Hello,

We inspect trunk sewers for city utilities and need a new machine for our hire fleet: a tethered CCTV crawler for large pipes. We would take 50 a year.

Our pipes are 900 to 1500 mm across and change size along a run, where nobody can go in. The lens must stay within 10 % of the diameter from the pipe's centre, reset from the surface in under 25 s. The operator must be able to look 120° to either side of straight ahead and sweep a whole joint in under 15 s, any number of times in the same direction.

It should drive at 10 m/min, pull 200 N at its tail, steer, and clear 100 mm of rubble. The drums stay as they are: 305 m of 8 mm tether with six wires, giving 150 V dc and 180 W continuous through a 2 A fuse. If the crawler dies, we haul it back by the tether with up to 500 N. Sewers flood, so it must be IP68, for us at 10 m of water.

It goes down level on one winch hook, through openings of 600 x 850 mm. Complete, it may weigh 55 kg at most. For the walk to the shaft it has to split, with ordinary hand tools, into loads under 25 kg.

A contract machine shop will build it. There is no money for moulds or casting patterns, and one fitter assembles each crawler with hand tools and a small bench press. We are aiming for a build cost of 20,000 euros.

Could you send us a proposal?

Regards,
Fleet engineering

# The design

**Where the lens has to be**

The pipe sizes settle the layout. Wheels about 0.5 m apart overall don't touch the bottom of a round pipe; they ride up its wall. With the tread's edge 240 mm from the middle and about 5 mm above the tread's lowest line, the tyres stand 450 - √(450² - 240²) - 5 = 64 mm above the bottom of a 900 pipe, and 34 mm in a 1500 pipe. Measured from the tyres' ground line, the lens must then be 296 to 476 mm high in the small pipe and 566 to 866 mm in the large one. The ranges don't overlap, so no fixed mast will do.

A telescopic mast would slide its seals through grit. A single swinging arm would tip the camera as it rises. I choose a parallelogram: two arms and two links, 240 mm between pivots, moving from 2° to 90°. The lens stays level and travels from 438 to 669 mm.

**Getting the hull off the ground**

The loads under 25 kg call for a compact hull that holds the drive motors, with the running gear bolted on. Its axles are 195 mm apart. Wheels fitted straight onto them could be no larger than that, and the belly would clear only 97 - 42 = 55 mm. Tracks would touch a curved wall along their outer edges only.

So four closed legs, 213 mm between shafts and leaning 29° fore and aft, carry the drive down to 320 mm tyres. The lowest fixed point between the wheels is then a leg's foot, at 160 - 47 = 113 mm. Each pair of legs sits on one side plate. A hand knob draws it against a tie bar under the belly, and two M5 screws hold it to the hull.

**Pull, grip and turning**

At 46 kg the crawler presses down with 451 N. Pulling 200 N needs a friction of 0.44. That argues against a light hull. The 326 x 88 x 84 mm block is 2.4 litres, and roughly half is left after machining. In aluminium it would be 6 to 7 kg lighter, and the friction needed would rise above 0.5. I take brass C360: its weight gives grip, and it cuts fast, which helps the cost.

Pull plus 5 % rolling resistance is 223 N, or 18 N m a side at the 160 mm wheel radius. Skidding round on the spot at a friction of 0.6 takes 0.6 x 451 x 0.201 / 0.42 = 130 N a side, or 21 N m. I rate each side at 22 N m, with 33 N m peak.

Four wheel motors would mean four drives to buy, and a lifted wheel would waste its share. One 50 W motor a side, geared to both wheels, costs less and sends everything to the wheel that grips. The ratio from gearhead to wheel is 2 x 25/12 = 4.17, so 22 N m needs 5.3 N m before losses; the gearhead gives 8.

Each motor is 92 mm long with a 21 mm shaft, too long to lie across a hull 88 mm wide. The motors lie lengthwise, one from each end, and drive 16:32 bevels. A row of seven 26-tooth gears in each flank reaches both axles. If one wheel takes all the rated torque, an idler's bush carries 2 x 10.6 / 0.01625 = 1305 N on 8 x 8 mm, or 20 N/mm², against 140 allowed.

Gears down a leg would take about six more wheels each, so a 05B chain does it. At worst it carries 10.6 / 0.01545 = 686 N at rated torque, a sixth of its breaking load.

The bevel wheel has to be fitted deep inside the hull. A pressed cross pin would send its force through the bearing beside it, and the fitter has only a bench press. The wheel slides on by hand over a 4 x 4 x 12 key and is held by a set screw. The key's flank sees 10.6 / 0.006 / (1.5 x 8) = 147 N/mm².

**Holding the camera up**

The ring and camera weigh 3.9 kg: 3.9 x 9.81 x 0.24 = 9.2 N m with the arms level, plus the carrier and arms. Two 80 N gas springs give 160 x 0.059 = 9.4 N m there. The drive is rated at 18 N m, so it can still raise the head if the springs lose their gas.

A spur drive would need a brake. A single-start worm with a 4.5° lead holds by friction, so I accept its poor efficiency. Its bronze wheel is clamped in a clutch that slips at 28 N m, which limits the worm's thrust to 28 / 0.0225 = 1244 N; each worm bearing has a static rating of 2.6 kN.

**Looking everywhere with one slip ring**

Endless rotation about the pipe's axis needs a slip ring. Once that exists, panning can have stops: 135° each way with endless rotation reaches every direction asked for, and the wires simply pass through a hollow trunnion. That saves a second slip ring. Both axes use the same 15 mm gear motor with a 0.3 N m gearhead. Their clutches slip at 1.3 and 0.9 N m, which is 0.26 and 0.24 N m at the gearhead, so a knock doesn't strip it.

**Making fifty**

Without moulds or patterns, nearly everything is turned or milled. The leg case, its cover, the wheel disc and the rim are each one part made four times. Housings and arms are 6061 aluminium, most of it black anodised. Most wet fittings and the light ring are 316 stainless. Axles and lift shaft are hardened 420; worm and idlers are 42CrMo4. The bevel gears and worm wheel are bought, as are motors, bearings, seals, chains, tyres, converter and zoom block.

**Water and wires**

Rotating shafts leave the hull, legs and lift through 10 bar seals with their lips toward the water. Seven test valves let the hull, lift, head and each leg be checked by vacuum. At 10 m the hull's lid, 3.5 mm thick at its pockets over a 56 mm bay, sees about 19 N/mm².

The tether ends in a potted plug with a threaded collar. A converter in the hull makes 24 V. One cable runs from the nose through a steel conduit to the lift's board, and a second one from there over the lift shaft and up the left arm. Its lower loop is 232 mm long where the lowered lift takes 205.

**Assembly and service**

The centre shafts with their bevel wheels go in first, then the motors through the end bores, the gear trains, covers, boards, caps and lid. Legs are built on the bench, bolted to their side plates and drawn onto the hull; the wheel shafts are turned by hand until the couplings drop in, and the wheels go on. The lift follows on four screws, then the head, which plugs into the carrier.

**Check against the request**

- Lens within 10 %: met looking ahead. It is 52 mm above centre in a 900 pipe (6 %) and 47 mm below in a 1500 pipe (3 %). Turned straight up in the 900 pipe, the window stands 37 mm higher, at 89 of the 90 mm allowed, so the tyres' real height there has to be measured.
- Reset under 25 s: met, 88° at 5°/s takes 18 s.
- View and sweep: met, 135° each way; a full turn takes 12 s.
- 10 m/min: met without a load, 12 m/min. With 200 N at the tail it is to be tested on the full tether, since the power cap may take more than the 2 m/min in hand.
- 200 N pull: met by the motors; grip on slime is to be tested.
- Steering: met when running light. With rolling resistance that takes 21 + 2 = 23 N m a side, just over the rating and well under the peak. Turning on the spot under full pull would need 18 + 21 = 39 N m, above the peak; how sharply it can still steer then has to be worked out.
- 100 mm of rubble: met, 113 mm.
- 180 W continuous: met by a cap on the steady draw, with the fuse to be tested. 24 V x 6.5 A at 90 % efficiency is 173 W at the crawler, and the loss in 305 m of tether comes on top. The 7 W left allow 7 / 1.2² = 5 Ω out and back, which takes over 2 mm² of copper each way. A thinner tether leaves less for the crawler, so the drive board holds the steady 24 V current to 0.9 x (180 - 1.2² x R) / 24 A, at the cost of speed under full load. R is the tether's resistance out and back, measured on each drum; 15 Ω would leave 5.9 A. Short 9 A peaks draw about 240 W there, which may bring the 2 A fuse to its limit, so they need a cap set by R as well.
- Tether: met, the plug is built for the 8 mm cable and its six wires.
- 500 N haul: not met yet if the crawler sticks, and to be tested at the potting. Relays part the dead motors from the supply, but the wheels may slide instead of turning. If the crawler sticks, a level pull at the tail tips it with 500 x 0.346 = 173 N m, and its weight resists with only about 451 x 0.2 = 90 N m. It would rear up, so the haul needs an anchor well below 180 mm, which isn't in the model yet.
- IP68 at 10 m: to be tested, above all the large rotating seal behind the camera.
- Opening of 600 x 850 mm: met, 534 x 739 mm with the lift right up.
- Level on one hook: met by estimate, to be checked by hanging the first crawler. With the arms upright, 15 kg of hull lie about 23 mm behind the middle between the wheels, 5 kg of lift 72 mm behind it and 3.9 kg of head 80 mm ahead of it. That puts the centre of gravity (15 x 23 + 5 x 72 - 3.9 x 80) / 46 = 8.5 mm behind the middle, and the eye stands 8 mm behind it. Over the carrier's middle it would stand 58 mm behind, and the crawler would hang about 6° nose down. The eye lies across the carrier, which keeps it clear of the light ring. A dead crawler with its arms at 80° comes up about 5° nose high.
- 55 kg: met, 46 kg.
- Loads under 25 kg: met by estimate, about 15 kg for the hull, 11 kg for each side and 9 kg for the lift with its head. Hex keys and a hook spanner part them.
- One fitter with hand tools and a small bench press: not shown. The force that presses the arms onto the lift shaft has to be worked out.
- 20,000 euros: not costed; quotes for the made and bought parts have to settle it. The brass hull, two motors, repeated parts and single slip ring serve it.

Some weak spots stay open, the first above all. The lift has no hoisting latch: it is driven right up before a hoist, but a dead crawler hangs on clutch and worm once its arms have been drawn up steeply. If clutch or worm lets go, the arms swing on to their upright stop, so eye, arms, links and pins are sized as lifting gear. Upright, the two links pull 451 x 110 / 88 = 564 N and the arms push 113 N. Each link's 282 N acts 14.5 mm from the carrier and bends the hardened 8 mm pin with 4.1 N m, or 81 N/mm². The studs at the housing take the same moment on their collars, which pulls their 5 mm necks with 4.1 / 0.0085 = 480 N, or 25 N/mm². The eye's rod, taken as a beam between its legs, sees 451 x 42 / 4 = 4.7 N m. In a 6 mm rod that would be 223 N/mm², enough to bend 316 stainless; in the 8 mm rod it is 94. Each crawler is proof-loaded by the eye to twice its weight, 900 N, with the clutch slack. The stop is still missed: the hull would drop 240 x (1 - sin 80°) = 4 mm as the arms swing on to it, and the blow on its two 6 mm pins and their aluminium slots has to be worked out, which may add some weight. The model below has no stop sized for that yet, and it can't be released until this is settled. Neither the drive nor the camera axes have brakes, so the buyer has to be asked how steep a run a dead crawler must stand on. Bare aluminium covers on a brass hull will corrode at the joint if the crawler isn't rinsed; they have to be anodised too, which the model doesn't have yet.

design.py (build123d, millimetres) builds the pieces and their assembly, and ends with product, the parts list, where each made piece names the folder of its shop programs. Its other words: bodies: what moves as one, the first standing still; joins: how the copies of a body hold; joints: a tree, each at 0 in the pose drawn; stops: copies that meet at the end of a range; loops: pins that close a linkage; couples: gears, screws, belts and cables; rolls: how it runs on the floor; cables: drawn only; order: each copy with the way it comes from, and how far; show: about six seconds of the product at work; along: threaded on before the wire is fixed; yearly: how many are made in a year; spec: the ratings, loads, sizes and flows of such a product; drives: what moves each axis; tools: tool points with their payload. Part 1 of 5:

FILE: design.py
"""Large-pipe CCTV crawler: brass tractor in a four-leg cradle, powered lift, light ring and pan-and-rotate camera."""

import math

from build123d import *

# Axles lie along x, the camera looks toward -y, the robot's left is +x. Names that end in _X are distances from the middle plane.

# ---- Fits and fasteners
PLAY = 0.04  # a pilot or pin is this much under its hole
SLIDE = 0.12  # a large spigot is this much under its bore
TIGHT = 0.03  # a pressed end is this much over its hole
SNUG = 0.01  # k5 and m6: a bearing's inner ring or a hardened dowel is this much tight; H7: an outer ring slides with as much
DOWEL_PLAY = 0.02  # a cover lifts off its dowels
FLOAT = 0.2  # end float of a shaft with its two bearings
LEAD = 0.5  # lead-in chamfer
PITCH = {2: 0.4, 2.5: 0.45, 3: 0.5, 4: 0.7, 5: 0.8, 6: 1, 8: 1.25, 10: 1.5}  # ISO coarse threads
CLEAR = {2: 2.4, 2.5: 2.9, 3: 3.4, 4: 4.5, 5: 5.5, 6: 6.6, 8: 9, 10: 11}
HEAD = {2: 3.8, 2.5: 4.5, 3: 5.5, 4: 7, 5: 8.5, 6: 10, 8: 13}  # ISO 4762
COUNTERBORE = {2: 4.3, 3: 6, 4: 7.6, 5: 9.2, 6: 10.6}
KEYSEAT = {2: 1.2, 4: 2.5, 6: 3.5}  # DIN 6885: depth in the shaft
GROOVE = {1: (1.4, 0.75), 1.5: (2, 1.15), 2: (2.7, 1.55)}  # O-ring cord: width and depth of its groove
B6800, B6901, B6902, B6903, B6004 = (10, 19, 5), (12, 24, 6), (15, 28, 7), (17, 30, 7), (20, 42, 12)  # bore, outside, width
B6201, B7000, B7000_BALL = (12, 32, 10), (10, 26, 8), 4.76
SEAL_12, SEAL_25, SEAL_SEAT = (12, 22, 7), (25, 40, 7), 7.3
DRIVE_HEX, CLUTCH_HEX, WHEEL_HEX, HEX_PLAY = 10, 21, 17, 0.1  # across flats
LIP_CONE, LIP_NECK, LIP_NECK_D, HEX_TIP = 1.8, 0.8, 9.8, 1.8

# ---- Connectors: the live side has the sockets, and pins lie sunk in their seat
INSERT_D, INSERT_SEAT, INSERT_NOSE, INSERT_KEY = 18, 11, 5, (4, 8.5)  # key: across, and from the axis
SOCKET_BORE, INSERT_WAY = 26, 12

# ---- Wheels
TYRE_R, TYRE_X, BEAD_R, BEAD_W = 160, 210, 76.2, 92  # 6 inch rim
TREAD_BLOCKS, TREAD_DEPTH, BEAD_GRIP, TYRE_RIBS = 32, 5, 0.2, (0.05, 0.14)  # ribs: shares of the way round the carcass
BEAD_SEAT, BEAD_RAMP, RIM_WELL_R = 12, 4, 75
FLANGE_R, FLANGE_T, DRUM_R, RIM_BORE_R, RIM_WEB = 86, 6, 72.5, 62, 10
DISC_X, DISC_T, DISC_HUB = 155, 9, 21
RIM_SCREWS = [(69 * math.cos(a), 69 * math.sin(a)) for a in (math.radians(60 * k) for k in range(6))]
VALVE_Z, VALVE_D = 56, 11.5  # TR13 valve hole
SLEEVE_D, SLEEVE_NOSE = 37, 10

# ---- Legs
CHAIN_PITCH, CHAIN_LINKS, ROLLER_D, SPROCKET_T = 8, 72, 5, 2.8  # ISO 606 05B-1
SMALL_TEETH, LARGE_TEETH = 12, 25
LEG_L, LEG_LEAN, LEG_TOP_R, LEG_FOOT_R, LEG_WALL = 213.2, 29, 32, 47, 10.5
LEG_X, CASE_T, COVER_T = 74, 30, 8
CASE_DECK, CASE_FLOOR, CHAIN_Z, LEG_CORD_IN = 15, 4, 22.5, 8.3
LEG_PILOT_D, LEG_PILOT_H, COVER_BOSS_D, COVER_BOSS_H = 28, 3, 56, 21
LEG_SCREW_IN, LEG_SCREW_PITCH, LEG_SCREW_FIRST = 4.2, 62, -16.5
LEG_TAPER = (LEG_FOOT_R - LEG_TOP_R) / LEG_L
LEG_BOLTS = [(30, 18), (30, -18), (-10, 22), (-10, -22)]  # into the side plate
WHEEL_KEY, SPROCKET_HUB, SHAFT_COLLAR = (6, 12), 13, 2
BLADE_T, BLADE_W, BLADE_BEND_R, BLADE_END, BLADE_ARC, BLADE_BOW = 0.5, 10.5, 2, 14, 156, 1.3  # chain tensioner: flat ends, and the arc between them with half its angle
BLADE_FOOT, BLADE_SCREW = (12, 12.5), (6, 8.5)  # along the blade and across the deck
BLADE_FREE = 50  # the blade is rolled so many degrees further than it lies
LEG_VALVE = (LEG_L - 42, 0)
WHEEL_SHAFT_X = LEG_X + CASE_DECK - B6004[2]
SLEEVE_X = LEG_X + CASE_T + B6004[2]
WHEEL_SHAFT_L, WHEEL_RING_Z = DISC_X + DISC_HUB - 0.5 - WHEEL_SHAFT_X, 68


def on_flank(x, side):
    """The place at x along the leg, LEG_SCREW_IN inside its edge."""
    return x, side * (LEG_TOP_R - LEG_SCREW_IN + LEG_TAPER * x)


FOOT_SCREW_R = LEG_FOOT_R - LEG_SCREW_IN
LEG_SCREWS = [
    *(on_flank(LEG_SCREW_FIRST + k * LEG_SCREW_PITCH, side) for k in range(4) for side in (1, -1)),
    *((LEG_L + FOOT_SCREW_R * math.cos(a), FOOT_SCREW_R * math.sin(a)) for a in map(math.radians, (65, 0, -65))),
    (-29.5, 0),
]
LEG_DOWELS = [on_flank(14, 1), on_flank(200, -1)]

# ---- Tractor, about the point of its axis midway between the axles
TRACTOR_Z = TYRE_R + LEG_L * math.cos(math.radians(LEG_LEAN))
BODY_R, END_R, BODY_FRONT, BODY_REAR, CONE_L = 56, 47, -140, 186, 24
BODY_TOP, FLANK_X, FLANK_FROM, FLANK_TO = 42, 44, -123, 137
LID_SEAT, LID_FROM, LID_TO, LID_X = 36, -96, 160, 42.5
LID_SCREWS = [(x, -88 + 80 * k) for x in (-34.5, 34.5) for k in range(4)]
BAY_X, BAY_FROM, BAY_TO, BAY_FLOOR, BAY_R = 28, -86, 154, 19, 6.5  # board bay
WELL_X, WELL_Y, WELL_FLOOR, WELL_R = 22, 30, -25, 8.5  # bevel gear well
MOTOR_BORE, END_BORE, END_BORE_L, BULKHEAD_Y, PINION_HOLE = 50, 64, 24, 36, 33
GEAR_M, GEAR_TEETH, GEAR_W, GEAR_FLOOR_X, GEAR_POCKET_R = 1.25, 26, 8, 35, 19
GEAR_STEP = GEAR_M * GEAR_TEETH
AXLE_Y = 3 * GEAR_STEP
IDLER_STEPS, IDLER_PIN, IDLER_PIN_SEAT, PULLING_THREAD = (-2, -1, 1, 2), (8, 20), 6.5, (5, 8)
IDLER_BUSH = (10, 8.04)  # outside, and bore as pressed in
JOURNAL_X, CENTRE_BEARING_X = GEAR_FLOOR_X - B6901[2], 23.5
SIDE_COVER, SIDE_BOSS_D, SIDE_BOSS_X, AXLE_END_X = (244, 66, 10), 32, 65.5, 65.5
SIDE_CORD_R = GEAR_POCKET_R + 2.5
SHROUD_D, SHROUD_X, AXLE_HEX_X = 20, 58.5, 59.2  # room for the coupling in each boss
SIDE_SCREWS = [(y, z) for y in (-108, -24, 24, 108) for z in (-27, 27)]
BEVEL_M, PINION_TEETH, BEVEL_TEETH, BEVEL_FACE = 1.25, 16, 32, 7
BEVEL_HUB_D, BEVEL_SHOULDER, BEVEL_PLAY = 25, (18, 0.5), 0.02  # the wheel slides onto its shaft, and its shoulder meets the inner ring only
BEVEL_KEY, BEVEL_KEY_X, BEVEL_SCREW, BEVEL_SCREW_X = (4, 12), 17, (4, 5), 19.8  # DIN 6885 key, and the set screw on it
MOTOR_X, MOTOR_PLATE_T, CENTRE_SHAFT_X = 5, 5, 9.5
PINION_SHOULDER, PINION_FLANGE, MOTOR_KEY, MOTOR_KEY_Z = 22, 5, (2, 14), 13
MOTOR_D, MOTOR_L, MOTOR_PILOT, MOTOR_SHAFT = 32, 92, 20, (8, 21)
MOTOR_HOLES = [(13 * math.cos(a), 13 * math.sin(a)) for a in map(math.radians, (45, 135, 225, 315))]
MOTOR_PLATE_L, MOTOR_PLATE_SCREWS = 16, [(-20.5, 0), (-10.5, 14.5), (-4, -20)]
MOTOR_LOCK_Y, MOTOR_LOCK_Z, MOTOR_LOCK_SEAT, MOTOR_LOCK_FACE = 49, (-9, 9), 5.5, 21.5  # two screws from the far flank draw a motor's plate against its bore
BOARD_T, BOARD_W, BOARD_HOLE_X, SPACER_H = 1.6, 54, 23, 3
DRIVE_BOARD_L, SMALL_BOARD_L, SMALL_BOARD_Y = 76, 40, 62
CONVERTER, CONVERTER_INSERT, CONVERTER_PIN = (36.8, 57.9, 12.7), (13.1, 23.6), (7.62, 25.4, 2.3)  # DOSA quarter brick: case, M3 inserts, power pins and their height
CONVERTER_Y, CONVERTER_PLATE, CONVERTER_SCREW_STEP = 115, (55, 60, 3), 24
PIN_POCKET, PIN_POCKET_Y = (24, 16, 2.5), 28  # room in the lid for the converter's pins and leads
BOARD_HOLE_IN = 5
POWER_SOCKETS = {"in": (-9, 8), "tail": (10, 14), "out": (-9, -5), "bus": (22, 0)}
DRIVE_SOCKETS = {"in": (8, 29.5), "bus in": (22.5, 18), "right": (-13, 23), "left": (13, -23), "bus out": (-9, -32)}
SONDE_SOCKETS = {"bus in": (-9, 14), "bus out": (-9, -14), "coil": (14, 14)}
TEST_VALVE_Y = 168
CAP_T, CAP_BOSS_D, CAP_BOSS_Z, CAP_SPIGOT, CAP_FLOOR = 8, 52, 16, 9, 4
CAP_SCREWS = [(41 * math.cos(a), 41 * math.sin(a)) for a in (math.radians(60 * k) for k in range(6))]
LOCK_THREAD, LOCK_START, LOCK_END, COLLAR_D, COLLAR_END = (38, 1.5), 23, 31, 46, 39.5
COLLAR_FLUTES, FLUTE_D, FLUTE_DEEP, HOOK_HOLE, COLLAR_SCREW_Z = 12, 6.4, 1, 4, 19.8
SOCKET_FLOOR, EARTH_SCREW = 19, (0, -19)
KEY_PIN, KEY_PIN_AT, KEY_PIN_OUT, KEY_HOLE = (2.5, 14), (0, 15.5), 9, 2.7  # finds its hole before the thread or the contacts meet
SHELL_D, SHELL_FLANGE, SHELL_END, SHELL_TIP_D, SHELL_RING_Z = 30, 5.5, 52.5, 14, 24
SHELL_START, SHELL_FLANGE_D, SHELL_BORE, SHELL_NECK = SOCKET_FLOOR + 0.2, 36, 16, 48
CONE_THREAD, CONE_PILOT_END, TETHER_SHELL_END, ARAMID_SHOULDER, CONE_SCREW_Z = (28, 1.5), 56, 78, 66, 52
POTTING_D, POTTING_END, SONDE, SONDE_Z = 24, 119, (22, 37), 80
CONE_FROM, CONE_R, CONE_TAPER_Z, TAIL_END, TAIL_R, TETHER_D = 48, 22, 68, 179, 6.5, 8
BOOT_FROM, BOOT_SPIGOT, BOOT_GROOVE = 122, (18, 10), (3, 0.7)
BOOT_R = CONE_R - (CONE_R - TAIL_R) * (BOOT_FROM - CONE_TAPER_Z) / (TAIL_END - CONE_TAPER_Z)

# ---- Cradle sides
PLATE_X = FLANK_X + SIDE_COVER[2]
PLATE_T, PLATE_Y, PLATE_TOP, PLATE_BOTTOM = LEG_X - PLATE_X, 135, 36, -54
TIE_Z, TIE_D, TIE_RECESS = -68, 24, 2
PLATE_SCREWS = [(-45, 27), (45, 27)]
KNOB_D, KNOB_NECK, KNOB_H, KNOB_STUD = 50, 22, 34, 35
COUPLING_D, COUPLING_L, COUPLING_PIN, COUPLING_PIN_X = 18, 13.8, (2, 16), 69.3

# ---- Lift, from the tractor's top: places are (y, z)
BASE_FROM, BASE_TO, BASE_T, HOUSING_X, GEARBOX_X = -113, 178, 12, 20, 29
BASE_SCREWS = [(x, y) for x in (-14, 14) for y in (-105, 169)]
HOUSING_SCREWS = [(x, y) for x in (-14, 14) for y in (-32, 140)]
HOUSING_FROM, GEARBOX_FROM, GEARBOX_TO, HOUSING_SPLIT, HOOD_TOP, GEARBOX_TOP = -40, 65, 155, 76, 104, 108
HOOD_TO, HOOD_NOTCH = 78, (22.5, 80, 6.5)  # the hood's end lies between the gearbox's cheeks: their inner faces, the back wall and its corners
HOOD_SCREWS = [(x, y) for x in (-15.5, 15.5) for y in (-33, 73)]
LIFT_BAY, LIFT_BAY_Y, LIFT_BAY_FLOOR, HOOD_ROOF, HOOD_SEAT = (26, 100, 9), 22, 22, 90, 83
ARM_PIVOT, LINK_PIVOT, ANCHOR = (118, 70), (30, 28), (75, 20)
ARM_L, ARM_ANGLE, ARM_LOW, ARM_HIGH = 240, 75, 2, 90
ARM_X, ARM_T, ARM_HUB_R, ARM_TIP_R, LINK_W = 30, 9, 26, 11, 20
BRACE_AT, BRACE_D, CLIPS_AT = 212, 15, (100, 150)
HUB_CAP_D, HUB_CAP_T = 50, 6
HUB_SCREWS = [(18 * math.cos(a), 18 * math.sin(a)) for a in (math.radians(30 + 60 * k) for k in range(6))]
PIN_D, BUSH_D, PIVOT_SPACER_D, SPRING_X, SPRING_EYE_T = 8, 10, 24, 49, 6
POST_W, POST_TOP, POST_BOSS, POST_X, POST_SCREW_Z, ANCHOR_DEEP = 19, 42, (8, 5), 44, 34, 6
SPRING_TUBE, SPRING_ROD_D, SPRING_OPEN, SPRING_STROKE = (15, 30, 168), 6, 297, 100  # tube: across, from, to
WORM_M, WORM_TEETH, WORM_D, WORM_L, WHEEL_W = 1.25, 36, 16, 26, 10
CLUTCH_D, CLUTCH_T, CLUTCH_SEAT, CLUTCH_THREAD, CLUTCH_NUT = 40, 2.5, 25, (20, 1), (28, 3.5)  # flange and plate, the wheel's seat, and the nut
CLUTCH_SPRING = (40, 20.4, 2.25, 2.5)  # outside, bore, thickness, fitted height
WORM_Z = ARM_PIVOT[1] - (WORM_D + WORM_M * WORM_TEETH) / 2
WORM_LEAD_ANGLE = math.degrees(math.atan(WORM_M / WORM_D))
WORM_SPAN, WORM_NOSE_Y, WORM_CAP_D, WORM_CAP_T, WORM_CAP_SCREW_R = 21, 67, 39, 4, 16.3
WORM_SHOULDER_D, WORM_WAY, WORM_SHIM = 21, 16, (25.9, 19, 0.3)  # the shim is chosen to take up the bearings' end play
WORM_CAP_SCREWS = [(WORM_CAP_SCREW_R * math.cos(a), WORM_CAP_SCREW_R * math.sin(a)) for a in map(math.radians, (30, 150, 270))]
CHAMBER_D, CHAMBER_X, GEAR_COVER_D, GEAR_COVER_T = 54, 14, 70, 5
STOP_R, STOP_PIN, STOP_SLOT = 20, (6, 16), (6.4, 6.5)  # a pin in each arm runs in an arc of this width and depth
STUD_M, STUD_SEAT_D = (6, 0.75), 8.6  # thread of the links' studs, and the seat of the O-ring under each
GEAR_COVER_SCREWS = [(30.7 * math.cos(a), 30.7 * math.sin(a)) for a in map(math.radians, (45, 135, 225, 315))]
PORT_X, PORT_Z, PORT_L = -9, 67, 14  # test port in the gearbox's back
GUARD_D, GUARD_AT, GUARD_ANGLE, GUARD_RUN = 9, (-9.3, 118, 87), 25, (-38, 12)
GUARD_FLAT, GUARD_WEB, GUARD_GROOVE = 1.2, 0.8, 4.5
GUARD_FACE, GUARD_FACE_D, GUARD_BORE = 28, 22, (9.1, 82)  # seat of the gland, and the hole from there to the motor bay
MOUNT_Y, MOUNT_T, MOUNT_W, MOUNT_H, MOUNT_PILOT_L = 58, 7, 25, 30, 1.7
MOUNT_SCREWS = [(x, MOUNT_Y + 4.4) for x in (-6.4, 6.4)]
LIFT_MOTOR, LIFT_MOTOR_PILOT, LIFT_MOTOR_HOLES, LIFT_MOTOR_SHAFT = (22, 75), 14, [(0, -9), (0, 9)], (6, 15)  # gearhead 32, motor 32, encoder 11
LIFT_BOARD, LIFT_BOARD_Y, LIFT_BOARD_HOLES = (22, 66), 13, [(0, -28), (0, 28)]
LIFT_SOCKETS = {"bus in": (0, -20.5), "motor": (0, -14.5), "sensor": (5, 14.5), "bus out": (0, 20.5)}
CONDUIT_D, CONDUIT_ANGLE, CONDUIT_START, CONDUIT_IN, GLAND_D, GLAND_FLATS, GLAND_SPIGOT = 12, 11, (-158, 10.5), 8, 20, 18, 16
CONDUIT_RUN = (HOUSING_FROM - CONDUIT_START[0]) / math.cos(math.radians(CONDUIT_ANGLE)) + 2.5  # to the flare's seat
ELBOW_Y, ELBOW_D, ELBOW_BORE, ELBOW_TOP, ELBOW_BOTTOM, ELBOW_CAP_H, ELBOW_TAIL_H = -205, 30, 22, 38, -12, 16, 23
ELBOW_SPIGOT, ELBOW_SCREW_Z, ELBOW_RING_Z = 10, ELBOW_TOP - 3.2, ELBOW_TOP - 7.5
ELBOW_FLAT = BODY_FRONT - SHELL_END - ELBOW_Y
ARM_TIP = (ARM_PIVOT[0] - ARM_L * math.cos(math.radians(ARM_ANGLE)), ARM_PIVOT[1] + ARM_L * math.sin(math.radians(ARM_ANGLE)))
LINK_OFFSET = (LINK_PIVOT[0] - ARM_PIVOT[0], LINK_PIVOT[1] - ARM_PIVOT[1])
SPRING_L = math.dist(ANCHOR, ARM_TIP)

# ---- Carrier, from the arms' top pin: places are (y, z)
CARRIER_X, CARRIER_FRONT, CARRIER_BACK, CARRIER_TOP, CARRIER_BOTTOM, TONGUE_R = 20, -127, -46, 16, -56, 12
CAMERA_Z, SPIGOT_D, SPIGOT_L, SPIGOT_SCREW, SPIGOT_BORE = -29, 30, 23, 8, 10.5
SPIGOT_STEP, SPIGOT_RING, SPIGOT_KEY, SPIGOT_KEY_OUT = 13, 19, (4, 8), 3  # the O-ring lies on a slimmer nose, clear of the screw holes
EYE_Y, EYE_R, EYE_D, EYE_FOOT, EYE_BEND, EYE_THREAD, EYE_PLATE = -110, 21, 8, 8, 52, 20, (32, 70, 6)  # over the centre of gravity when the arms are upright
EYE_SCREWS = [(x, y) for x in (-10.5, 10.5) for y in (-8, 8)]

# ---- Light ring, z forward from its face
RING_R, RING_SPLIT, RING_BACK, RING_HUB_D, RING_HUB_Z, RING_EDGE = 68, -14, -18, 58, -34, 4
RING_BORE, RING_FLOOR, RING_DECK, RING_BOARD, RING_BOARD_HOLE_R = 123, -5, -10, (120, 27), 38
RING_WELL_R, PAD_T, LAMP_SOCKETS = 23, 0.5, {"bus in": (0, 18), "bus out": (-18.5, 0), "motor": (18.5, 0)}
MOTOR_ROOM_D, MOTOR_ROOM_Z = 17, -14.5  # the rotate motor's end reaches through the lamp board into the ring's back
RING_VALVE_Z, RING_VALVE_SEAT = -25, (13, 28)  # test port under the hub: across, and from the axis
LAMP_R, LAMPS, WINDOW_D, WINDOW_T, APERTURE_D = 54, 8, 20, 2, 14
RING_SCREW_R = 65
MOUNT_D, MOUNT_BORE, MOUNT_L, MOUNT_SCREW_Z, MOUNT_RING_Z = 69, 54, 10.8, 4.2, 8.7  # the camera's spigot
MOUNT_STEP, MOUNT_NOSE_D = 6.6, 68  # its O-ring lies on a slimmer nose, clear of the screw holes

# ---- Camera, z forward from where its axes cross, y along the pan axis
CAMERA_R, CAMERA_BACK, BARREL_BACK, BASE_D, BASE_FRONT = 46, -130, -95, 74, -84
BASE_FLOOR, REAR_BEARING_Z, FRONT_BEARING_Z, ROTOR_FACE, ROTOR_T, BARREL_BORE = -119, -111.5, -96.5, -75, 4, 60
SPINDLE_BORE, SPINDLE_SHOULDER, SPINDLE_CLIP = 10, (20.5, 1.5), (16.2, 1.1)  # the shoulder meets the inner ring only; DIN 471 groove
SPINDLE_PLUG, SPINDLE_PLUG_Z = (7, 9, 4), -103  # in-line plug of the camera's lead: across, length of a half, nose
SLOT_Y, SLOT_BACK, CHEEK_Y, COVER_BACK, COVER_R = 26, -47, 37, -74, 26
FINE_M, SUN_TEETH, FINE_PINION_TEETH, PAN_TEETH, PAN_IDLER_TEETH, FINE_W = 0.5, 80, 16, 60, 38, 3.7
ROTATE_MOTOR_R = FINE_M * (SUN_TEETH + FINE_PINION_TEETH) / 2
PAN_IDLERS_Z = [-FINE_M * (PAN_TEETH + k * PAN_IDLER_TEETH) / 2 for k in (1, 3)]
PAN_MOTOR_Z = PAN_IDLERS_Z[1] - FINE_M * (PAN_IDLER_TEETH + FINE_PINION_TEETH) / 2
SMALL_MOTOR, SMALL_MOTOR_HOLES, SMALL_MOTOR_WALL, SMALL_SHAFT = (15, 55), [(-5, 0), (5, 0)], 2.5, (3, 2.5)  # gearhead 29, motor and encoder 26; shaft: across, and over its flat
SMALL_MOTOR_BORE = SMALL_MOTOR[0] + 0.5
BASE_R, ROTATE_SEAT, HOME_R, HOME_MAGNET = BASE_D / 2 - 0.2, (78, 4), 24.5, (6, 3)
CHEEK_FLOOR, CHEEK_POCKET, CHEEK_CORD = 33.5, (16.5, 9.5), 2
CHEEK_SCREWS, COVER_SEAT = [(0, 22.5), (19.5, -18), (-19.5, -18), (17, -60), (-17, -60)], 38  # (x, z)
ROTOR_SCREW_R, CAMERA_BOARD_D, CAMERA_BOARD_HOLE, SLIP_SCREW_R, SLIP_FLANGE = 33.5, 57, 24, 20, (24, 16)  # flange: to its corners and to its sides
SUN_THREAD, SUN_SPRINGS, SUN_NUT, SUN_RECESS = (22, 1), (34.6, 22.4, 1.5, 1.75), (28, 3), (36, 1.5)  # the rotate gear's clutch
PAN_THREAD, PAN_SPRINGS, PAN_NUT, PAN_FLANGE = (10, 0.75), (20, 10.2, 1, 1.3), (14, 2.5), (22, 1.5)  # the pan gear's clutch
PAN_STOP, PAN_LUG, PAN_LUG_T, PAN_STOP_R, PAN_DOWEL = 138, (7, 2.5, 12), 2, 13, (3, 10)
CAMERA_SOCKETS = {"bus in": (16, -8.3), "motor": (-16, -8.3), "capsule": (14, -14.6), "sensor": (-13, -15)}
CAPSULE_R, CAPSULE_X, CAPSULE_Y, CAPSULE_FRONT, BEZEL_T = 45.5, 22, 25.5, 34, 6
CAVITY, CAVITY_BACK, TRUNNION_D = (32, 36, 6.5), -31, 9
BEZEL_SCREWS = [(x, y) for x in (-18.5, 18.5) for y in (-22, 22)]
LENS_D, LENS_CONE_D, LENS_STOP_D, LENS_T, LENS_LEDGE, LASERS = 24, 30, 20, 2, 1, [(-13, 13), (13, -13)]
LAMP_Z, POD_SEAT, POD_SCREWS = 24, 35, [(17, 9), (17, -9), (-22, 0)]  # (z, y)
STRIP, STRIP_SCREW, STRIP_TAB = (1.6, 30, 8), (17.5, 25), 5  # a strip's screw: along the pan axis, and from the middle plane
ZOOM_SCREWS, ZOOM_FOOT = [(10.5, 12.5), (-10.5, -12.5)], 2.5

X, Y, Z = Vector(1, 0, 0), Vector(0, 1, 0), Vector(0, 0, 1)
UP = (Align.CENTER, Align.CENTER, Align.MIN)
DOWN = (Align.CENTER, Align.CENTER, Align.MAX)


# ==== Sketches and features that many pieces share
def section(*points):
    """Half section of a round piece through (r, z) points, to revolve about z."""
    return Face(Wire.make_polygon([(r, 0, z) for r, z in points]))


def polar(r, count, start=0):
    return [(r * math.cos(a), r * math.sin(a)) for a in (math.radians(start + 360 * k / count) for k in range(count))]


def facing(normal, points):
    """Places on a face that looks along normal."""
    return Locations(*[Location(Plane(p, z_dir=normal)) for p in points])


def at_height(z, points):
    return [(x, y, z) for x, y in points]


def cut_round(*points):
    """Cuts the round hollow with this (r, depth) wall at each place."""
    add(Solid.revolve(section((0, -points[0][1]), *[(r, -d) for r, d in points], *([(0, -points[-1][1])] if points[-1][0] else [])), 360, Axis.Z), mode=Mode.SUBTRACT)


def drilled(d, depth):
    cut_round((d / 2, 0), (d / 2, depth))


def drilled_blind(d, depth):
    """A hole that ends in its drill's point."""
    cut_round((d / 2, 0), (d / 2, depth), (0, depth + d / 2 * math.tan(math.radians(31))))


def tapped(m, depth, pitch=None):
    """Blind thread, with the tap drill's run-out and point."""
    pitch = pitch or PITCH[m]
    core, deep = (m - pitch) / 2, depth + 1.5 * pitch + 0.2
    cut_round((m / 2, 0), (m / 2, depth), (core, depth), (core, deep), (0, deep + core * math.tan(math.radians(20))))


def counterbored(m, seat, depth):
    cut_round((COUNTERBORE[m] / 2, 0), (COUNTERBORE[m] / 2, seat), (CLEAR[m] / 2, seat), (CLEAR[m] / 2, depth))


def countersunk(m, depth):
    """For ISO 10642: 90 degrees, 2.24 d across."""
    cut_round((1.12 * m, 0), (CLEAR[m] / 2, 1.12 * m - CLEAR[m] / 2), (CLEAR[m] / 2, depth))


def seat(*steps, lead=LEAD):
    """A bore with a lead-in; steps are (diameter, depth from the face), and a third size gives a further step its own lead-in."""
    wall, top = [], 0
    for d, depth, *edge in (steps[0] + (lead,), *steps[1:]):
        wall += [*[(d / 2 + c, top) for c in edge], (d / 2, top + sum(edge)), (d / 2, depth)]
        top = depth
    cut_round(*wall)


def bearing_seat(size, sealed=None, through=0, spare=0):
    """Sliding seat, spare deeper than its bearing, whose shoulder meets the outer ring only; with sealed, a lip seal's seat and the shaft's hole follow."""
    bore, outside, width = size
    rest = [(sealed[1], width + SEAL_SEAT, 0.4), (sealed[0] + 2, through)] if sealed else [(outside - 5, through or width + 0.7)]
    seat((outside + SNUG, width + spare), *rest)


def insert_keyway(z, long):
    """Cuts the keyway on +x of a contact insert's seat, from z upward."""
    with Locations((INSERT_KEY[1], 0, z)):
        Cylinder(INSERT_KEY[0] / 2, long, align=UP, mode=Mode.SUBTRACT)


def hex_blank(start, end):
    """(r, z) points of a 12 mm shaft from its seal's track to its end, for a hexagon from start to end."""
    r, way = (B6901[0] + SNUG) / 2, math.copysign(1, end - start)
    return [(r, start - way * (LIP_NECK + LIP_CONE)), (LIP_NECK_D / 2, start - way * LIP_NECK), (LIP_NECK_D / 2, start), (r, start), (r, end - way * HEX_TIP), (r - HEX_TIP, end)]


def ring_groove(r, z, cord):
    """(r, z) points, z rising, of an O-ring's groove in a shaft of radius r."""
    wide, deep = GROOVE[cord]
    return [(r, z - wide / 2), (r - deep, z - wide / 2), (r - deep, z + wide / 2), (r, z + wide / 2)]


def clip_groove(z):
    """(r, z) points of a DIN 471 groove in an 8 mm pin, from z upward."""
    r = (PIN_D - PLAY) / 2
    return [(r, z), (3.8, z), (3.8, z + 0.9), (r, z + 0.9)]


def tapered(r0, r1, length):
    """Outline round two circles, at the origin and length along x."""
    s = (r1 - r0) / length
    c = math.sqrt(1 - s * s)
    a, b, a2, b2 = (-r0 * s, r0 * c), (length - r1 * s, r1 * c), (-r0 * s, -r0 * c), (length - r1 * s, -r1 * c)
    return Face(Wire([Edge.make_line(a2, b2), Edge.make_three_point_arc(b2, (length + r1, 0), b), Edge.make_line(b, a), Edge.make_three_point_arc(a, (-r0, 0), a2)]))


def oblong(w, h, r):
    face = Face(Wire.make_rect(w, h))
    return face.fillet_2d(r, face.vertices())


def cord_groove(shape, cord, plane):
    """Cuts a sealing cord's groove below plane; shape(grow) gives the cord's line."""
    wide, deep = GROOVE[cord]
    extrude(plane * Face(shape(wide / 2).outer_wire(), [shape(-wide / 2).outer_wire()]), deep, dir=-plane.z_dir, mode=Mode.SUBTRACT)


def hexagon(across):
    return Face(Wire.make_polygon(polar(across / math.sqrt(3), 6)))


def hex_end(across, z0, z1):
    """Mills a hexagon on a shaft between z0 and z1."""
    extrude(Pos(0, 0, z0) * Face(Wire.make_circle(across), [hexagon(across).outer_wire()]), z1 - z0, dir=Z, mode=Mode.SUBTRACT)


def keyseat(key, r, z, side=X):
    """DIN 6885 A seat on one side of a shaft of radius r."""
    wide, long = key
    with BuildSketch(Plane(side * (r - KEYSEAT[wide]), x_dir=Z.cross(side), z_dir=side)) as slot:
        with Locations((0, z)):
            SlotOverall(long, wide, rotation=90)
    extrude(slot.sketch, wide, mode=Mode.SUBTRACT)


def keyway_top(key, bore):
    return bore / 2 + key[0] / 2 - 0.2


def flank(module, teeth, r, backlash):
    """Half the angle of an involute tooth at radius r, pressure angle 20 degrees."""
    pitch, involute = module * teeth / 2, lambda a: math.tan(a) - a
    base = pitch * math.cos(math.radians(20))
    return (math.pi * module / 2 - backlash) / 2 / pitch + involute(math.radians(20)) - involute(math.acos(min(base / r, 1)))


def gear_outline(module, teeth, addendum=1):
    """Spur gear with a tooth on +x."""
    pitch, backlash = module * teeth / 2, 0.08 * module
    root, tip = pitch - 1.25 * module, pitch + addendum * module
    start = max(root, pitch * math.cos(math.radians(20)))
    edges = []
    for k in range(teeth):
        point = lambda r, side, n=k: Vector(r, 0).rotate(Axis.Z, 360 * n / teeth + side * math.degrees(flank(module, teeth, r, backlash)))
        edges += [Edge.make_three_point_arc(point(start, s), point(pitch, s), point(tip, s)) for s in (-1, 1)]
        edges += [Edge.make_line(point(root, s), point(start, s)) for s in (-1, 1) if start > root]
        edges += [Edge.make_three_point_arc(point(tip, -1), point(tip, 0), point(tip, 1)), Edge.make_line(point(root, 1), point(root, -1, k + 1))]
    return Face(Wire(edges))


def sprocket_r(teeth):
    return CHAIN_PITCH / 2 / math.sin(math.pi / teeth)


def sprocket_outline(teeth):
    """Sprocket with a tooth on +x: roller seats, and flanks struck from the next seat."""
    r, seat_r = sprocket_r(teeth), ROLLER_D / 2 + 0.15
    tip, edges = r + 0.35 * ROLLER_D, []
    low, high = [Vector(r, 0).rotate(Axis.Z, s * 180 / teeth) for s in (-1, 1)]
    swing = CHAIN_PITCH - seat_r
    spread = math.degrees(math.acos((tip**2 + r**2 - swing**2) / (2 * tip * r))) - 180 / teeth
    top, foot = Vector(tip, 0).rotate(Axis.Z, spread), high - Y * seat_r
    middle = low + ((top + foot) / 2 - low).normalized() * swing
    flip = lambda p: Vector(p.X, -p.Y)
    for k in range(teeth):
        arcs = [(flip(foot), flip(middle), flip(top)), (flip(top), Vector(tip, 0), top), (top, middle, foot), (foot, high * (1 - seat_r / r), flip(foot).rotate(Axis.Z, 360 / teeth))]
        edges += [Edge.make_three_point_arc(*[p.rotate(Axis.Z, 360 * k / teeth) for p in arc]) for arc in arcs]
    return Face(Wire(edges))


def sleeve(outside, bore, length, edge=0.3):
    with BuildPart() as part:
        revolve(section((bore / 2, 0), (outside / 2 - edge, 0), (outside / 2, edge), (outside / 2, length - edge), (outside / 2 - edge, length), (bore / 2, length)), Axis.Z)
    return part.part


# ==== Tractor
BOARD_SCREWS = [
    (x, y + end * (long / 2 - BOARD_HOLE_IN))
    for y, long in ((-SMALL_BOARD_Y, SMALL_BOARD_L), (0, DRIVE_BOARD_L), (SMALL_BOARD_Y, SMALL_BOARD_L))
    for x in (-BOARD_HOLE_X, BOARD_HOLE_X)
    for end in (-1, 1)
]
CONVERTER_SCREWS = [(sx * CONVERTER_INSERT[0], sy * CONVERTER_INSERT[1]) for sx in (-1, 1) for sy in (-1, 1)]
CONVERTER_PLATE_SCREWS = [(x, k * CONVERTER_SCREW_STEP) for x in (-BOARD_HOLE_X, BOARD_HOLE_X) for k in (-1, 0, 1)]
CENTRE_SEAT, PINION_NOSE = GEAR_FLOOR_X - CENTRE_BEARING_X + FLOAT, BULKHEAD_Y - PINION_SHOULDER
MOTOR_LOCKS = [(z, MOTOR_LOCK_Y - BULKHEAD_Y - PINION_FLANGE) for z in MOTOR_LOCK_Z]  # (y, z) on the motor's plate
BULKHEAD_WAY = BULKHEAD_Y - WELL_Y + WELL_R + 0.5  # past the corner of the well


def bay_outline(grow=0):
    return Pos(0, (BAY_FROM + BAY_TO) / 2) * oblong(2 * (BAY_X + grow), BAY_TO - BAY_FROM + 2 * grow, BAY_R + grow)


def gear_pocket(grow=0):
    return Pos(-AXLE_Y, 0) * tapered(GEAR_POCKET_R + grow, GEAR_POCKET_R + grow, 2 * AXLE_Y)


def lid_cord(grow=0):
    return bay_outline(2.5 + grow)


def side_cord(grow=0):
    return gear_pocket(SIDE_CORD_R - GEAR_POCKET_R + grow)


def body_blank():
    """The turned bar: coned ends, and a bore from each end for a motor."""
    with BuildPart() as blank:
        outline = section((0, BODY_FRONT), (END_R, BODY_FRONT), (BODY_R, BODY_FRONT + CONE_L), (BODY_R, BODY_REAR - CONE_L), (END_R, BODY_REAR), (0, BODY_REAR))
        revolve(Rot(-90, 0, 0) * outline, Axis.Y)
        for way, end in ((-1, -BODY_FRONT), (1, BODY_REAR)):
            with facing(Y * way, [(0, way * end, 0)]):
                seat((END_BORE, END_BORE_L), (MOTOR_BORE, end - BULKHEAD_Y), lead=1)
    return blank.part


def make_tractor_body():
    with BuildPart() as body:
        add(body_blank())
        Box(2 * BODY_R, 2 * BODY_REAR, 2 * BODY_TOP, mode=Mode.INTERSECT)
        with Locations((0, (LID_FROM + LID_TO) / 2, LID_SEAT)):
            Box(2 * BODY_R, LID_TO - LID_FROM, BODY_R, align=UP, mode=Mode.SUBTRACT)
        extrude(Pos(0, 0, BAY_FLOOR) * bay_outline(), BODY_R, dir=Z, mode=Mode.SUBTRACT)
        extrude(Pos(0, 0, WELL_FLOOR) * oblong(2 * WELL_X, 2 * WELL_Y, WELL_R), BODY_R, dir=Z, mode=Mode.SUBTRACT)
        for s, end in ((1, BODY_FRONT), (-1, BODY_REAR)):  # the left motor lies in front, the right one behind
            with Locations((s * (FLANK_X + BODY_R / 2), (FLANK_FROM + FLANK_TO) / 2, 0)):
                Box(BODY_R, FLANK_TO - FLANK_FROM, 2 * BODY_R, mode=Mode.SUBTRACT)
            extrude(Plane.YZ.offset(s * GEAR_FLOOR_X) * gear_pocket(), BODY_R, dir=X * s, mode=Mode.SUBTRACT)
            with facing(X * s, [(s * GEAR_FLOOR_X, y, 0) for y in (-AXLE_Y, AXLE_Y)]):
                bearing_seat(B6901, spare=FLOAT)
            with facing(X * s, [(s * GEAR_FLOOR_X, 0, 0)]):
                bearing_seat(B6201, through=GEAR_FLOOR_X - WELL_X + 2, spare=CENTRE_SEAT - B6201[2])
            with facing(X * s, [(s * GEAR_FLOOR_X, k * GEAR_STEP, 0) for k in IDLER_STEPS]):
                seat((IDLER_PIN[0], IDLER_PIN_SEAT))
            with facing(X * s, [(s * FLANK_X, y, z) for y, z in SIDE_SCREWS]):
                tapped(4, 8)
            with facing(Y * -s, [(s * MOTOR_X, -s * BULKHEAD_Y, 0)]):
                drilled(PINION_HOLE, BULKHEAD_WAY)
            with facing(X * s, [(s * GEAR_FLOOR_X, s * MOTOR_LOCK_Y, z) for z in MOTOR_LOCK_Z]):
                counterbored(5, MOTOR_LOCK_SEAT, GEAR_FLOOR_X - MOTOR_BORE / 4)
            with facing(Y * -s, [(x, end, z) for x, z in CAP_SCREWS]):
                tapped(4, 8)
        with Locations(*at_height(LID_SEAT, LID_SCREWS)):
            tapped(4, 7.5)
        with Locations(*at_height(BODY_TOP, BASE_SCREWS)):
            tapped(5, 8.4)
        with Locations(*at_height(BAY_FLOOR, BOARD_SCREWS + [(x, CONVERTER_Y + y) for x, y in CONVERTER_PLATE_SCREWS])):
            tapped(3, 4.2)
        with facing(-Z, [(0, TEST_VALVE_Y, -BODY_TOP)]):
            drilled(8, 12)  # M8 x 1, for the leak test by vacuum
    return body.part


def make_tractor_lid():
    thick = BODY_TOP - LID_SEAT
    with BuildPart() as lid:
        with Locations((0, (LID_FROM + LID_TO) / 2)):
            Box(2 * LID_X, LID_TO - LID_FROM - 0.4, thick, align=UP)
        chamfer(lid.edges().filter_by(Axis.Y).group_by(Axis.Z)[-1], 3)
        cord_groove(lid_cord, 1.5, Plane((0, 0, 0), x_dir=-X, z_dir=-Z))
        for s in (1, -1):
            extrude(Pos(0, CONVERTER_Y + s * PIN_POCKET_Y) * oblong(*PIN_POCKET[:2], 3.5), PIN_POCKET[2], dir=Z, mode=Mode.SUBTRACT)
        with Locations(*at_height(thick, LID_SCREWS)):
            countersunk(4, thick)
    return lid.part


def make_converter_plate():
    """Backs the converter's whole base, bridges the motor's bore, and leads the heat into the hull on both sides; both faces get thermal grease."""
    wide, long, thick = CONVERTER_PLATE
    with BuildPart() as plate:
        extrude(oblong(wide, long, 2), thick, dir=Z)
        with Locations(*at_height(thick, CONVERTER_PLATE_SCREWS)):
            drilled(CLEAR[3], thick)
        with facing(-Z, at_height(0, CONVERTER_SCREWS)):
            countersunk(3, thick)
    return plate.part


def make_end_cap():
    """Nose and tail: a flatted plate with a spigot behind and a socket for a plug in front."""
    spigot, thread = (END_BORE - SLIDE) / 2, LOCK_THREAD[0] / 2
    with BuildPart() as cap:
        revolve(section(
            (26, -CAP_SPIGOT), (spigot - 1, -CAP_SPIGOT), (spigot, 1 - CAP_SPIGOT), *ring_groove(spigot, -CAP_SPIGOT / 2, 2), (spigot, 0),
            (END_R, 0), (END_R, CAP_T - 3), (END_R - 3, CAP_T), (CAP_BOSS_D / 2, CAP_T), (CAP_BOSS_D / 2, CAP_BOSS_Z - 1), (CAP_BOSS_D / 2 - 1, CAP_BOSS_Z),
            (thread - 1.2, CAP_BOSS_Z), (thread - 1.2, LOCK_START), (thread, LOCK_START), (thread, LOCK_END - 1), (thread - 1, LOCK_END),
            (SOCKET_BORE / 2 + 1, LOCK_END), (SOCKET_BORE / 2, LOCK_END - 1), (SOCKET_BORE / 2, SOCKET_FLOOR), (INSERT_D / 2, SOCKET_FLOOR),
            (INSERT_D / 2, SOCKET_FLOOR - INSERT_SEAT), (INSERT_WAY / 2, SOCKET_FLOOR - INSERT_SEAT), (INSERT_WAY / 2, CAP_FLOOR), (26, CAP_FLOOR)), Axis.Z)
        with Locations((INSERT_KEY[1], 0, SOCKET_FLOOR)):
            drilled_blind(INSERT_KEY[0], INSERT_SEAT)
        with Locations((*KEY_PIN_AT, LOCK_END)):
            drilled(KEY_HOLE, KEY_PIN_OUT + 0.5)
        Box(2 * BODY_R, 2 * BODY_TOP, 2 * BODY_R, mode=Mode.INTERSECT)
        with Locations(*at_height(CAP_T, CAP_SCREWS)):
            counterbored(4, 4.5, CAP_T)
        with facing(-Z, [(*EARTH_SCREW, CAP_FLOOR)]):
            tapped(3, 6.5)
    return cap.part


HOOK_WAY = (-Y).rotate(Axis.Z, 360 / COLLAR_FLUTES)


def collar_blank():
    r, thread, start, lip = COLLAR_D / 2, LOCK_THREAD[0] / 2, CAP_BOSS_Z + 0.5, LOCK_END + SHELL_FLANGE
    with BuildPart() as collar:
        revolve(section((thread + 0.3, start), (r - 0.5, start), (r, start + 0.5), (r, COLLAR_END - 1.5), (r - 1.5, COLLAR_END), (SHELL_D / 2 + 0.25, COLLAR_END),
                        (SHELL_D / 2 + 0.25, lip), (thread + 0.3, lip), (thread + 0.3, LOCK_END), (thread, LOCK_END), (thread, LOCK_START + 0.3), (thread + 0.3, LOCK_START)), Axis.Z)
    return collar.part


def make_lock_collar():
    """The nose's plain collar. Underneath lie a hole for a hook spanner and a set screw, which seats behind the cap's thread and keeps it from working off."""
    r = COLLAR_D / 2
    with BuildPart() as collar:
        add(collar_blank())
        with facing(HOOK_WAY, [HOOK_WAY * r + Z * COLLAR_SCREW_Z]):
            drilled(HOOK_HOLE, 5)
        with facing(-Y, [(0, -r, COLLAR_SCREW_Z)]):
            drilled(4, r)
    return collar.part


def make_tether_collar():
    """The same collar, fluted for a wet hand."""
    with BuildPart() as collar:
        add(make_lock_collar())
        with PolarLocations(COLLAR_D / 2 + FLUTE_D / 2 - FLUTE_DEEP, COLLAR_FLUTES, 180 / COLLAR_FLUTES):
            Cylinder(FLUTE_D / 2, COLLAR_END, align=UP, mode=Mode.SUBTRACT)
    return collar.part


def shell_blank(*tail):
    """A plug's nose and flange, with the (r, z) points of its tail from the outside round to the bore."""
    nose, flange, back, floor = (SOCKET_BORE - PLAY) / 2, SHELL_FLANGE_D / 2, LOCK_END + SHELL_FLANGE, SHELL_START + INSERT_SEAT
    with BuildPart() as shell:
        revolve(section((INSERT_D / 2, SHELL_START), (nose - 0.7, SHELL_START), (nose, SHELL_START + 0.7), *ring_groove(nose, SHELL_RING_Z, 1.5), (nose, LOCK_END), (flange, LOCK_END),
                        (flange, back), (SHELL_D / 2, back), *tail, (SHELL_BORE / 2, floor), (INSERT_D / 2, floor)), Axis.Z)
    return shell.part


def keyed_shell(blank):
    with BuildPart() as shell:
        add(blank)
        insert_keyway(SHELL_START, INSERT_SEAT)
        with facing(-Z, [(*KEY_PIN_AT, LOCK_END)]):
            drilled(KEY_PIN[0], SHELL_FLANGE)
    return shell.part


def plug_shell_blank():
    r, tip, end = SHELL_D / 2, (SHELL_TIP_D - SLIDE) / 2, SHELL_END + 3.5
    return shell_blank((r, SHELL_END - 1), (r - 1, SHELL_END), (tip, SHELL_END), (tip, end - 0.4), (tip - 0.4, end), (5, end), (5, SHELL_NECK), (SHELL_BORE / 2, SHELL_NECK))


def make_plug_shell():
    """Goes into the nose's socket and carries the elbow."""
    return keyed_shell(plug_shell_blank())


def tether_shell_blank():
    r, thread, end = SHELL_D / 2, CONE_THREAD[0] / 2, TETHER_SHELL_END
    return shell_blank((r, CONE_PILOT_END - LEAD), (r - LEAD, CONE_PILOT_END), (thread - 1.2, CONE_PILOT_END), (thread - 1.2, CONE_PILOT_END + 3), (thread, CONE_PILOT_END + 3), (thread, end - 1), (thread - 1, end),
                       (INSERT_WAY / 2, end), (INSERT_WAY / 2, ARAMID_SHOULDER), (SHELL_BORE / 2, ARAMID_SHOULDER))


def make_tether_shell():
    """Goes into the tail's socket and carries the cone. The tether's aramid is knotted and potted behind the inner shoulder."""
    return keyed_shell(tether_shell_blank())

def make_tether_cone():
    """Screws onto the tether's shell, over the potted sonde coil, and is locked by two set screws; the rubber boot snaps into the groove of its spigot."""
    pilot, thread, room, bore, spigot = (SHELL_D + SLIDE) / 2, CONE_THREAD[0] / 2, POTTING_D / 2, TETHER_D / 2 + 0.25, BOOT_SPIGOT[0] / 2
    end, relief, barb, neck = BOOT_FROM + BOOT_SPIGOT[1], TETHER_SHELL_END - 3, BOOT_FROM + BOOT_GROOVE[0], spigot - BOOT_GROOVE[1]
    with BuildPart() as cone:
        revolve(section((pilot + LEAD, CONE_FROM), (CONE_R - 1, CONE_FROM), (CONE_R, CONE_FROM + 1), (CONE_R, CONE_TAPER_Z), (BOOT_R, BOOT_FROM), (neck, BOOT_FROM), (neck, barb), (spigot, barb),
                        (spigot, end - 2), (spigot - 1, end), (bore, end), (bore, POTTING_END), (room, POTTING_END), (room, TETHER_SHELL_END), (thread + 0.3, TETHER_SHELL_END), (thread + 0.3, relief), (thread, relief),
                        (thread, CONE_PILOT_END + LEAD), (pilot, CONE_PILOT_END + LEAD), (pilot, CONE_FROM + LEAD)), Axis.Z)
        with facing(X, [(CONE_R, 0, CONE_SCREW_Z)]):
            drilled(3, 2 * CONE_R)
    return cone.part


def make_side_cover():
    long, high, thick = SIDE_COVER
    boss = SIDE_BOSS_X - FLANK_X
    with BuildPart() as cover:
        extrude(oblong(long, high, 8), thick, dir=Z)
        with Locations((-AXLE_Y, 0), (AXLE_Y, 0)):
            Cylinder((SIDE_BOSS_D - PLAY) / 2, boss, align=UP)
        chamfer(cover.edges().group_by(Axis.Z)[-1], 1)
        with facing(-Z, [(-AXLE_Y, 0, 0), (AXLE_Y, 0, 0)]):
            bearing_seat(B6901, SEAL_12, boss)
        with Locations((-AXLE_Y, 0, boss), (AXLE_Y, 0, boss)):
            seat((SHROUD_D, SIDE_BOSS_X - SHROUD_X))
        with facing(-Z, [(0, 0, 0)]):
            bearing_seat(B6901)
        with facing(-Z, [(k * GEAR_STEP, 0, 0) for k in IDLER_STEPS]):
            seat((IDLER_PIN[0] + SNUG + DOWEL_PLAY, 5))
        cord_groove(side_cord, 1.5, Plane((0, 0, 0), z_dir=-Z, x_dir=X))
        with Locations(*at_height(thick, SIDE_SCREWS)):
            counterbored(4, 4.5, thick)
        with Locations(*at_height(thick, PLATE_SCREWS)):
            drilled(5, thick)
    return cover.part


def gear_shaft(start, shoulder, *end):
    """A 12 mm shaft with its gear cut from the solid; z = 0 is the back of an axle's inner bearing, and end gives the (r, z) points of the outer end."""
    r, width = (B6901[0] + SNUG) / 2, B6901[2]
    with BuildPart() as shaft:
        revolve(section((0, start), (r - LEAD, start), (r, start + LEAD), (r, shoulder), (7.5, shoulder), (7.5, width + GEAR_W + 1), (r, width + GEAR_W + 1), *end, (0, end[-1][1])), Axis.Z)
        extrude(Pos(0, 0, width + 0.5) * gear_outline(GEAR_M, GEAR_TEETH), GEAR_W, dir=Z)
    return shaft.part


AXLE_HEX_Z = (AXLE_HEX_X - JOURNAL_X, AXLE_END_X - JOURNAL_X)


def axle_blank():
    return gear_shaft(0, B6901[2], *hex_blank(*AXLE_HEX_Z))


def make_axle():
    with BuildPart() as axle:
        add(axle_blank())
        hex_end(DRIVE_HEX, *AXLE_HEX_Z)
    return axle.part


def make_centre_shaft():
    r, slim = (B6901[0] + SNUG) / 2, (B6201[0] - BEVEL_PLAY) / 2
    start, step, end = CENTRE_SHAFT_X - JOURNAL_X, CENTRE_BEARING_X - JOURNAL_X, FLANK_X + B6901[2] - JOURNAL_X
    with BuildPart() as shaft:
        add(gear_shaft(start, step + B6201[2], (r, end - LEAD), (r - LEAD, end)))
        revolve(section((slim, start), (2 * r, start), (2 * r, step), (slim, step)), Axis.Z, mode=Mode.SUBTRACT)  # the bevel wheel's seat
        keyseat(BEVEL_KEY, B6201[0] / 2, BEVEL_KEY_X - JOURNAL_X, Y)
    return shaft.part


def make_idler_gear():
    """Both meshes load its bush: 20 N/mm2 when one wheel takes a side's rated torque, 30 at the peak."""
    with BuildPart() as gear:
        extrude(gear_outline(GEAR_M, GEAR_TEETH), GEAR_W, dir=Z)
        with Locations((0, 0, GEAR_W)):
            seat((IDLER_BUSH[0], GEAR_W))
    return gear.part


def bore_plate(thick):
    """A disc that slides into a motor's bore, with a flat under the boards."""
    with BuildPart() as plate:
        Cylinder((MOTOR_BORE - SLIDE) / 2, thick, align=UP)
        chamfer(plate.edges().filter_by(GeomType.CIRCLE), LEAD)
        with Locations((0, BAY_FLOOR + MOTOR_BORE / 2)):
            Box(MOTOR_BORE, MOTOR_BORE, 2 * thick, mode=Mode.SUBTRACT)
    return plate.part


def make_pinion_housing():
    """Carries the bevel pinion in two bearings, so that the gearhead's shaft sees torque only; z = 0 lies on the bulkhead."""
    with BuildPart() as housing:
        add(bore_plate(PINION_FLANGE))
        with Locations((MOTOR_X, 0)):
            Cylinder(PINION_HOLE / 2 - 0.25, PINION_NOSE, align=DOWN)
        chamfer(housing.edges().group_by(Axis.Z)[0], LEAD)
        with Locations((MOTOR_X, 0, PINION_FLANGE)):
            bearing_seat(B6902, through=PINION_FLANGE + PINION_NOSE, spare=FLOAT)
        with facing(-Z, [(MOTOR_X, 0, -PINION_NOSE)]):
            bearing_seat(B6902)
        with facing(-Z, at_height(0, MOTOR_PLATE_SCREWS)):
            countersunk(3, PINION_FLANGE)
    return housing.part


def make_motor_plate():
    """A cup round the gearhead, whose thick side takes the two lock screws; z = 0 lies on the pinion's housing."""
    with BuildPart() as plate:
        add(bore_plate(MOTOR_PLATE_L))
        with Locations((MOTOR_X, 0, MOTOR_PLATE_L)):
            seat((MOTOR_D + 0.5, MOTOR_PLATE_L - MOTOR_PLATE_T), (MOTOR_PILOT, MOTOR_PLATE_L))
        with facing(-Z, [(MOTOR_X + x, y, 0) for x, y in MOTOR_HOLES]):
            countersunk(3, MOTOR_PLATE_T)
        with facing(-Z, at_height(0, MOTOR_PLATE_SCREWS)):
            tapped(3, 6.5)
        with facing(-X, [(-MOTOR_LOCK_FACE, *place) for place in MOTOR_LOCKS]):
            Cylinder(3, MOTOR_BORE / 2, align=UP, mode=Mode.SUBTRACT)
            tapped(5, 9.3)
    return plate.part


def board_holes(long):
    return [(x, y) for x in (-BOARD_HOLE_X, BOARD_HOLE_X) for y in (BOARD_HOLE_IN - long / 2, long / 2 - BOARD_HOLE_IN)]


def board(outline, holes, bore=0):
    with BuildPart() as bare:
        extrude(outline, BOARD_T, dir=Z)
        with Locations(*at_height(BOARD_T, holes)):
            drilled(3.2, BOARD_T)
        if bore:
            Cylinder(bore / 2, BOARD_T, align=UP, mode=Mode.SUBTRACT)
    return bare.part


def make_drive_board():
    return board(oblong(BOARD_W, DRIVE_BOARD_L, 3), board_holes(DRIVE_BOARD_L))


def make_power_board():
    return board(oblong(BOARD_W, SMALL_BOARD_L, 3), board_holes(SMALL_BOARD_L))


def make_sonde_board():
    return board(oblong(BOARD_W, SMALL_BOARD_L, 3), board_holes(SMALL_BOARD_L))


# ==== Cradle
def leg_places(points):
    """Points of a leg, for both legs of a side, in the side plate's frame."""
    return [tuple(Vector(x, y).rotate(Axis.Z, end * LEG_LEAN - 90) + X * end * AXLE_Y)[:2] for end in (-1, 1) for x, y in points]


def make_side_plate():
    with BuildPart() as plate:
        with BuildSketch() as outline:
            with Locations((0, (PLATE_TOP + PLATE_BOTTOM) / 2)):
                RectangleRounded(2 * PLATE_Y, PLATE_TOP - PLATE_BOTTOM, 6)
            with Locations((0, TIE_Z + 15)):
                SlotCenterToCenter(30, 40, rotation=90)
            fillet([v for v in outline.vertices() if abs(v.X) < 30 and abs(v.Y - PLATE_BOTTOM) < 0.1], 9)
        extrude(amount=PLATE_T)
        chamfer(plate.edges().group_by(Axis.Z)[-1], 1)
        extrude(Pos(0, -12) * oblong(116, 56, 10), PLATE_T - 6, dir=Z, mode=Mode.SUBTRACT)  # lightening
        with facing(-Z, [(-AXLE_Y, 0, 0), (AXLE_Y, 0, 0)]):
            seat((SIDE_BOSS_D, SIDE_BOSS_X - PLATE_X + 0.5), (LEG_PILOT_D, PLATE_T), lead=1)
        with facing(-Z, [(0, TIE_Z, 0)]):
            seat((TIE_D, TIE_RECESS), (CLEAR[10], PLATE_T))
        with facing(-Z, at_height(0, leg_places(LEG_BOLTS))):
            counterbored(5, 7, PLATE_T)
        with Locations(*at_height(PLATE_T, PLATE_SCREWS)):
            counterbored(5, 3, PLATE_T)
    return plate.part


def make_tie_bar():
    half = PLATE_X + TIE_RECESS
    with BuildPart() as bar:
        Cylinder((TIE_D - PLAY) / 2, 2 * half)
        chamfer(bar.edges().filter_by(GeomType.CIRCLE), LEAD)
        for s in (1, -1):
            with facing(Z * s, [(0, 0, s * half)]):
                tapped(10, 20)
    return bar.part


def leg_inside(inset):
    return tapered(LEG_TOP_R - inset, LEG_FOOT_R - inset, LEG_L)


def leg_cord(grow=0):
    return leg_inside(LEG_CORD_IN - grow)


def leg_outline():
    """Round at the foot; the head is gabled so that one slope lies level, whichever way the leg leans."""
    lean, taper = math.radians(LEG_LEAN), math.asin(LEG_TAPER)
    half = (math.pi / 2 - lean - taper) / 2
    eave = Vector(LEG_TOP_R / math.cos(half), 0).rotate(Axis.Z, 90 + math.degrees(taper + half))
    foot = Vector(LEG_L - LEG_FOOT_R * LEG_TAPER, LEG_FOOT_R * math.cos(taper))
    with BuildSketch() as outline:
        with BuildLine():
            Polyline(foot, eave, (-LEG_TOP_R / math.cos(lean), 0), (eave.X, -eave.Y), (foot.X, -foot.Y))
            ThreePointArc((foot.X, -foot.Y), (LEG_L + LEG_FOOT_R, 0), foot)
        make_face()
        ridge, eaves = outline.vertices().group_by(Axis.X)[:2]
        fillet(eaves, 6)
        fillet(outline.vertices().group_by(Axis.X)[0], 16)
    return outline.sketch


def blade_places():
    """The two tensioners of a leg, in its frame: each lies with both ends on a wall, one with its foot near either sprocket."""
    taper, middle = math.degrees(math.asin(LEG_TAPER)), (LEG_TOP_R + LEG_FOOT_R) / 2 - LEG_WALL
    along_wall = Pos(-BLADE_END - BLADE_ARC / 2, middle) * Rot(90, -BLADE_BOW, 0)
    return [Pos(LEG_L / 2, 0, CASE_DECK) * Rot(0, 0, turn) * along_wall for turn in (taper, 180 - taper)]
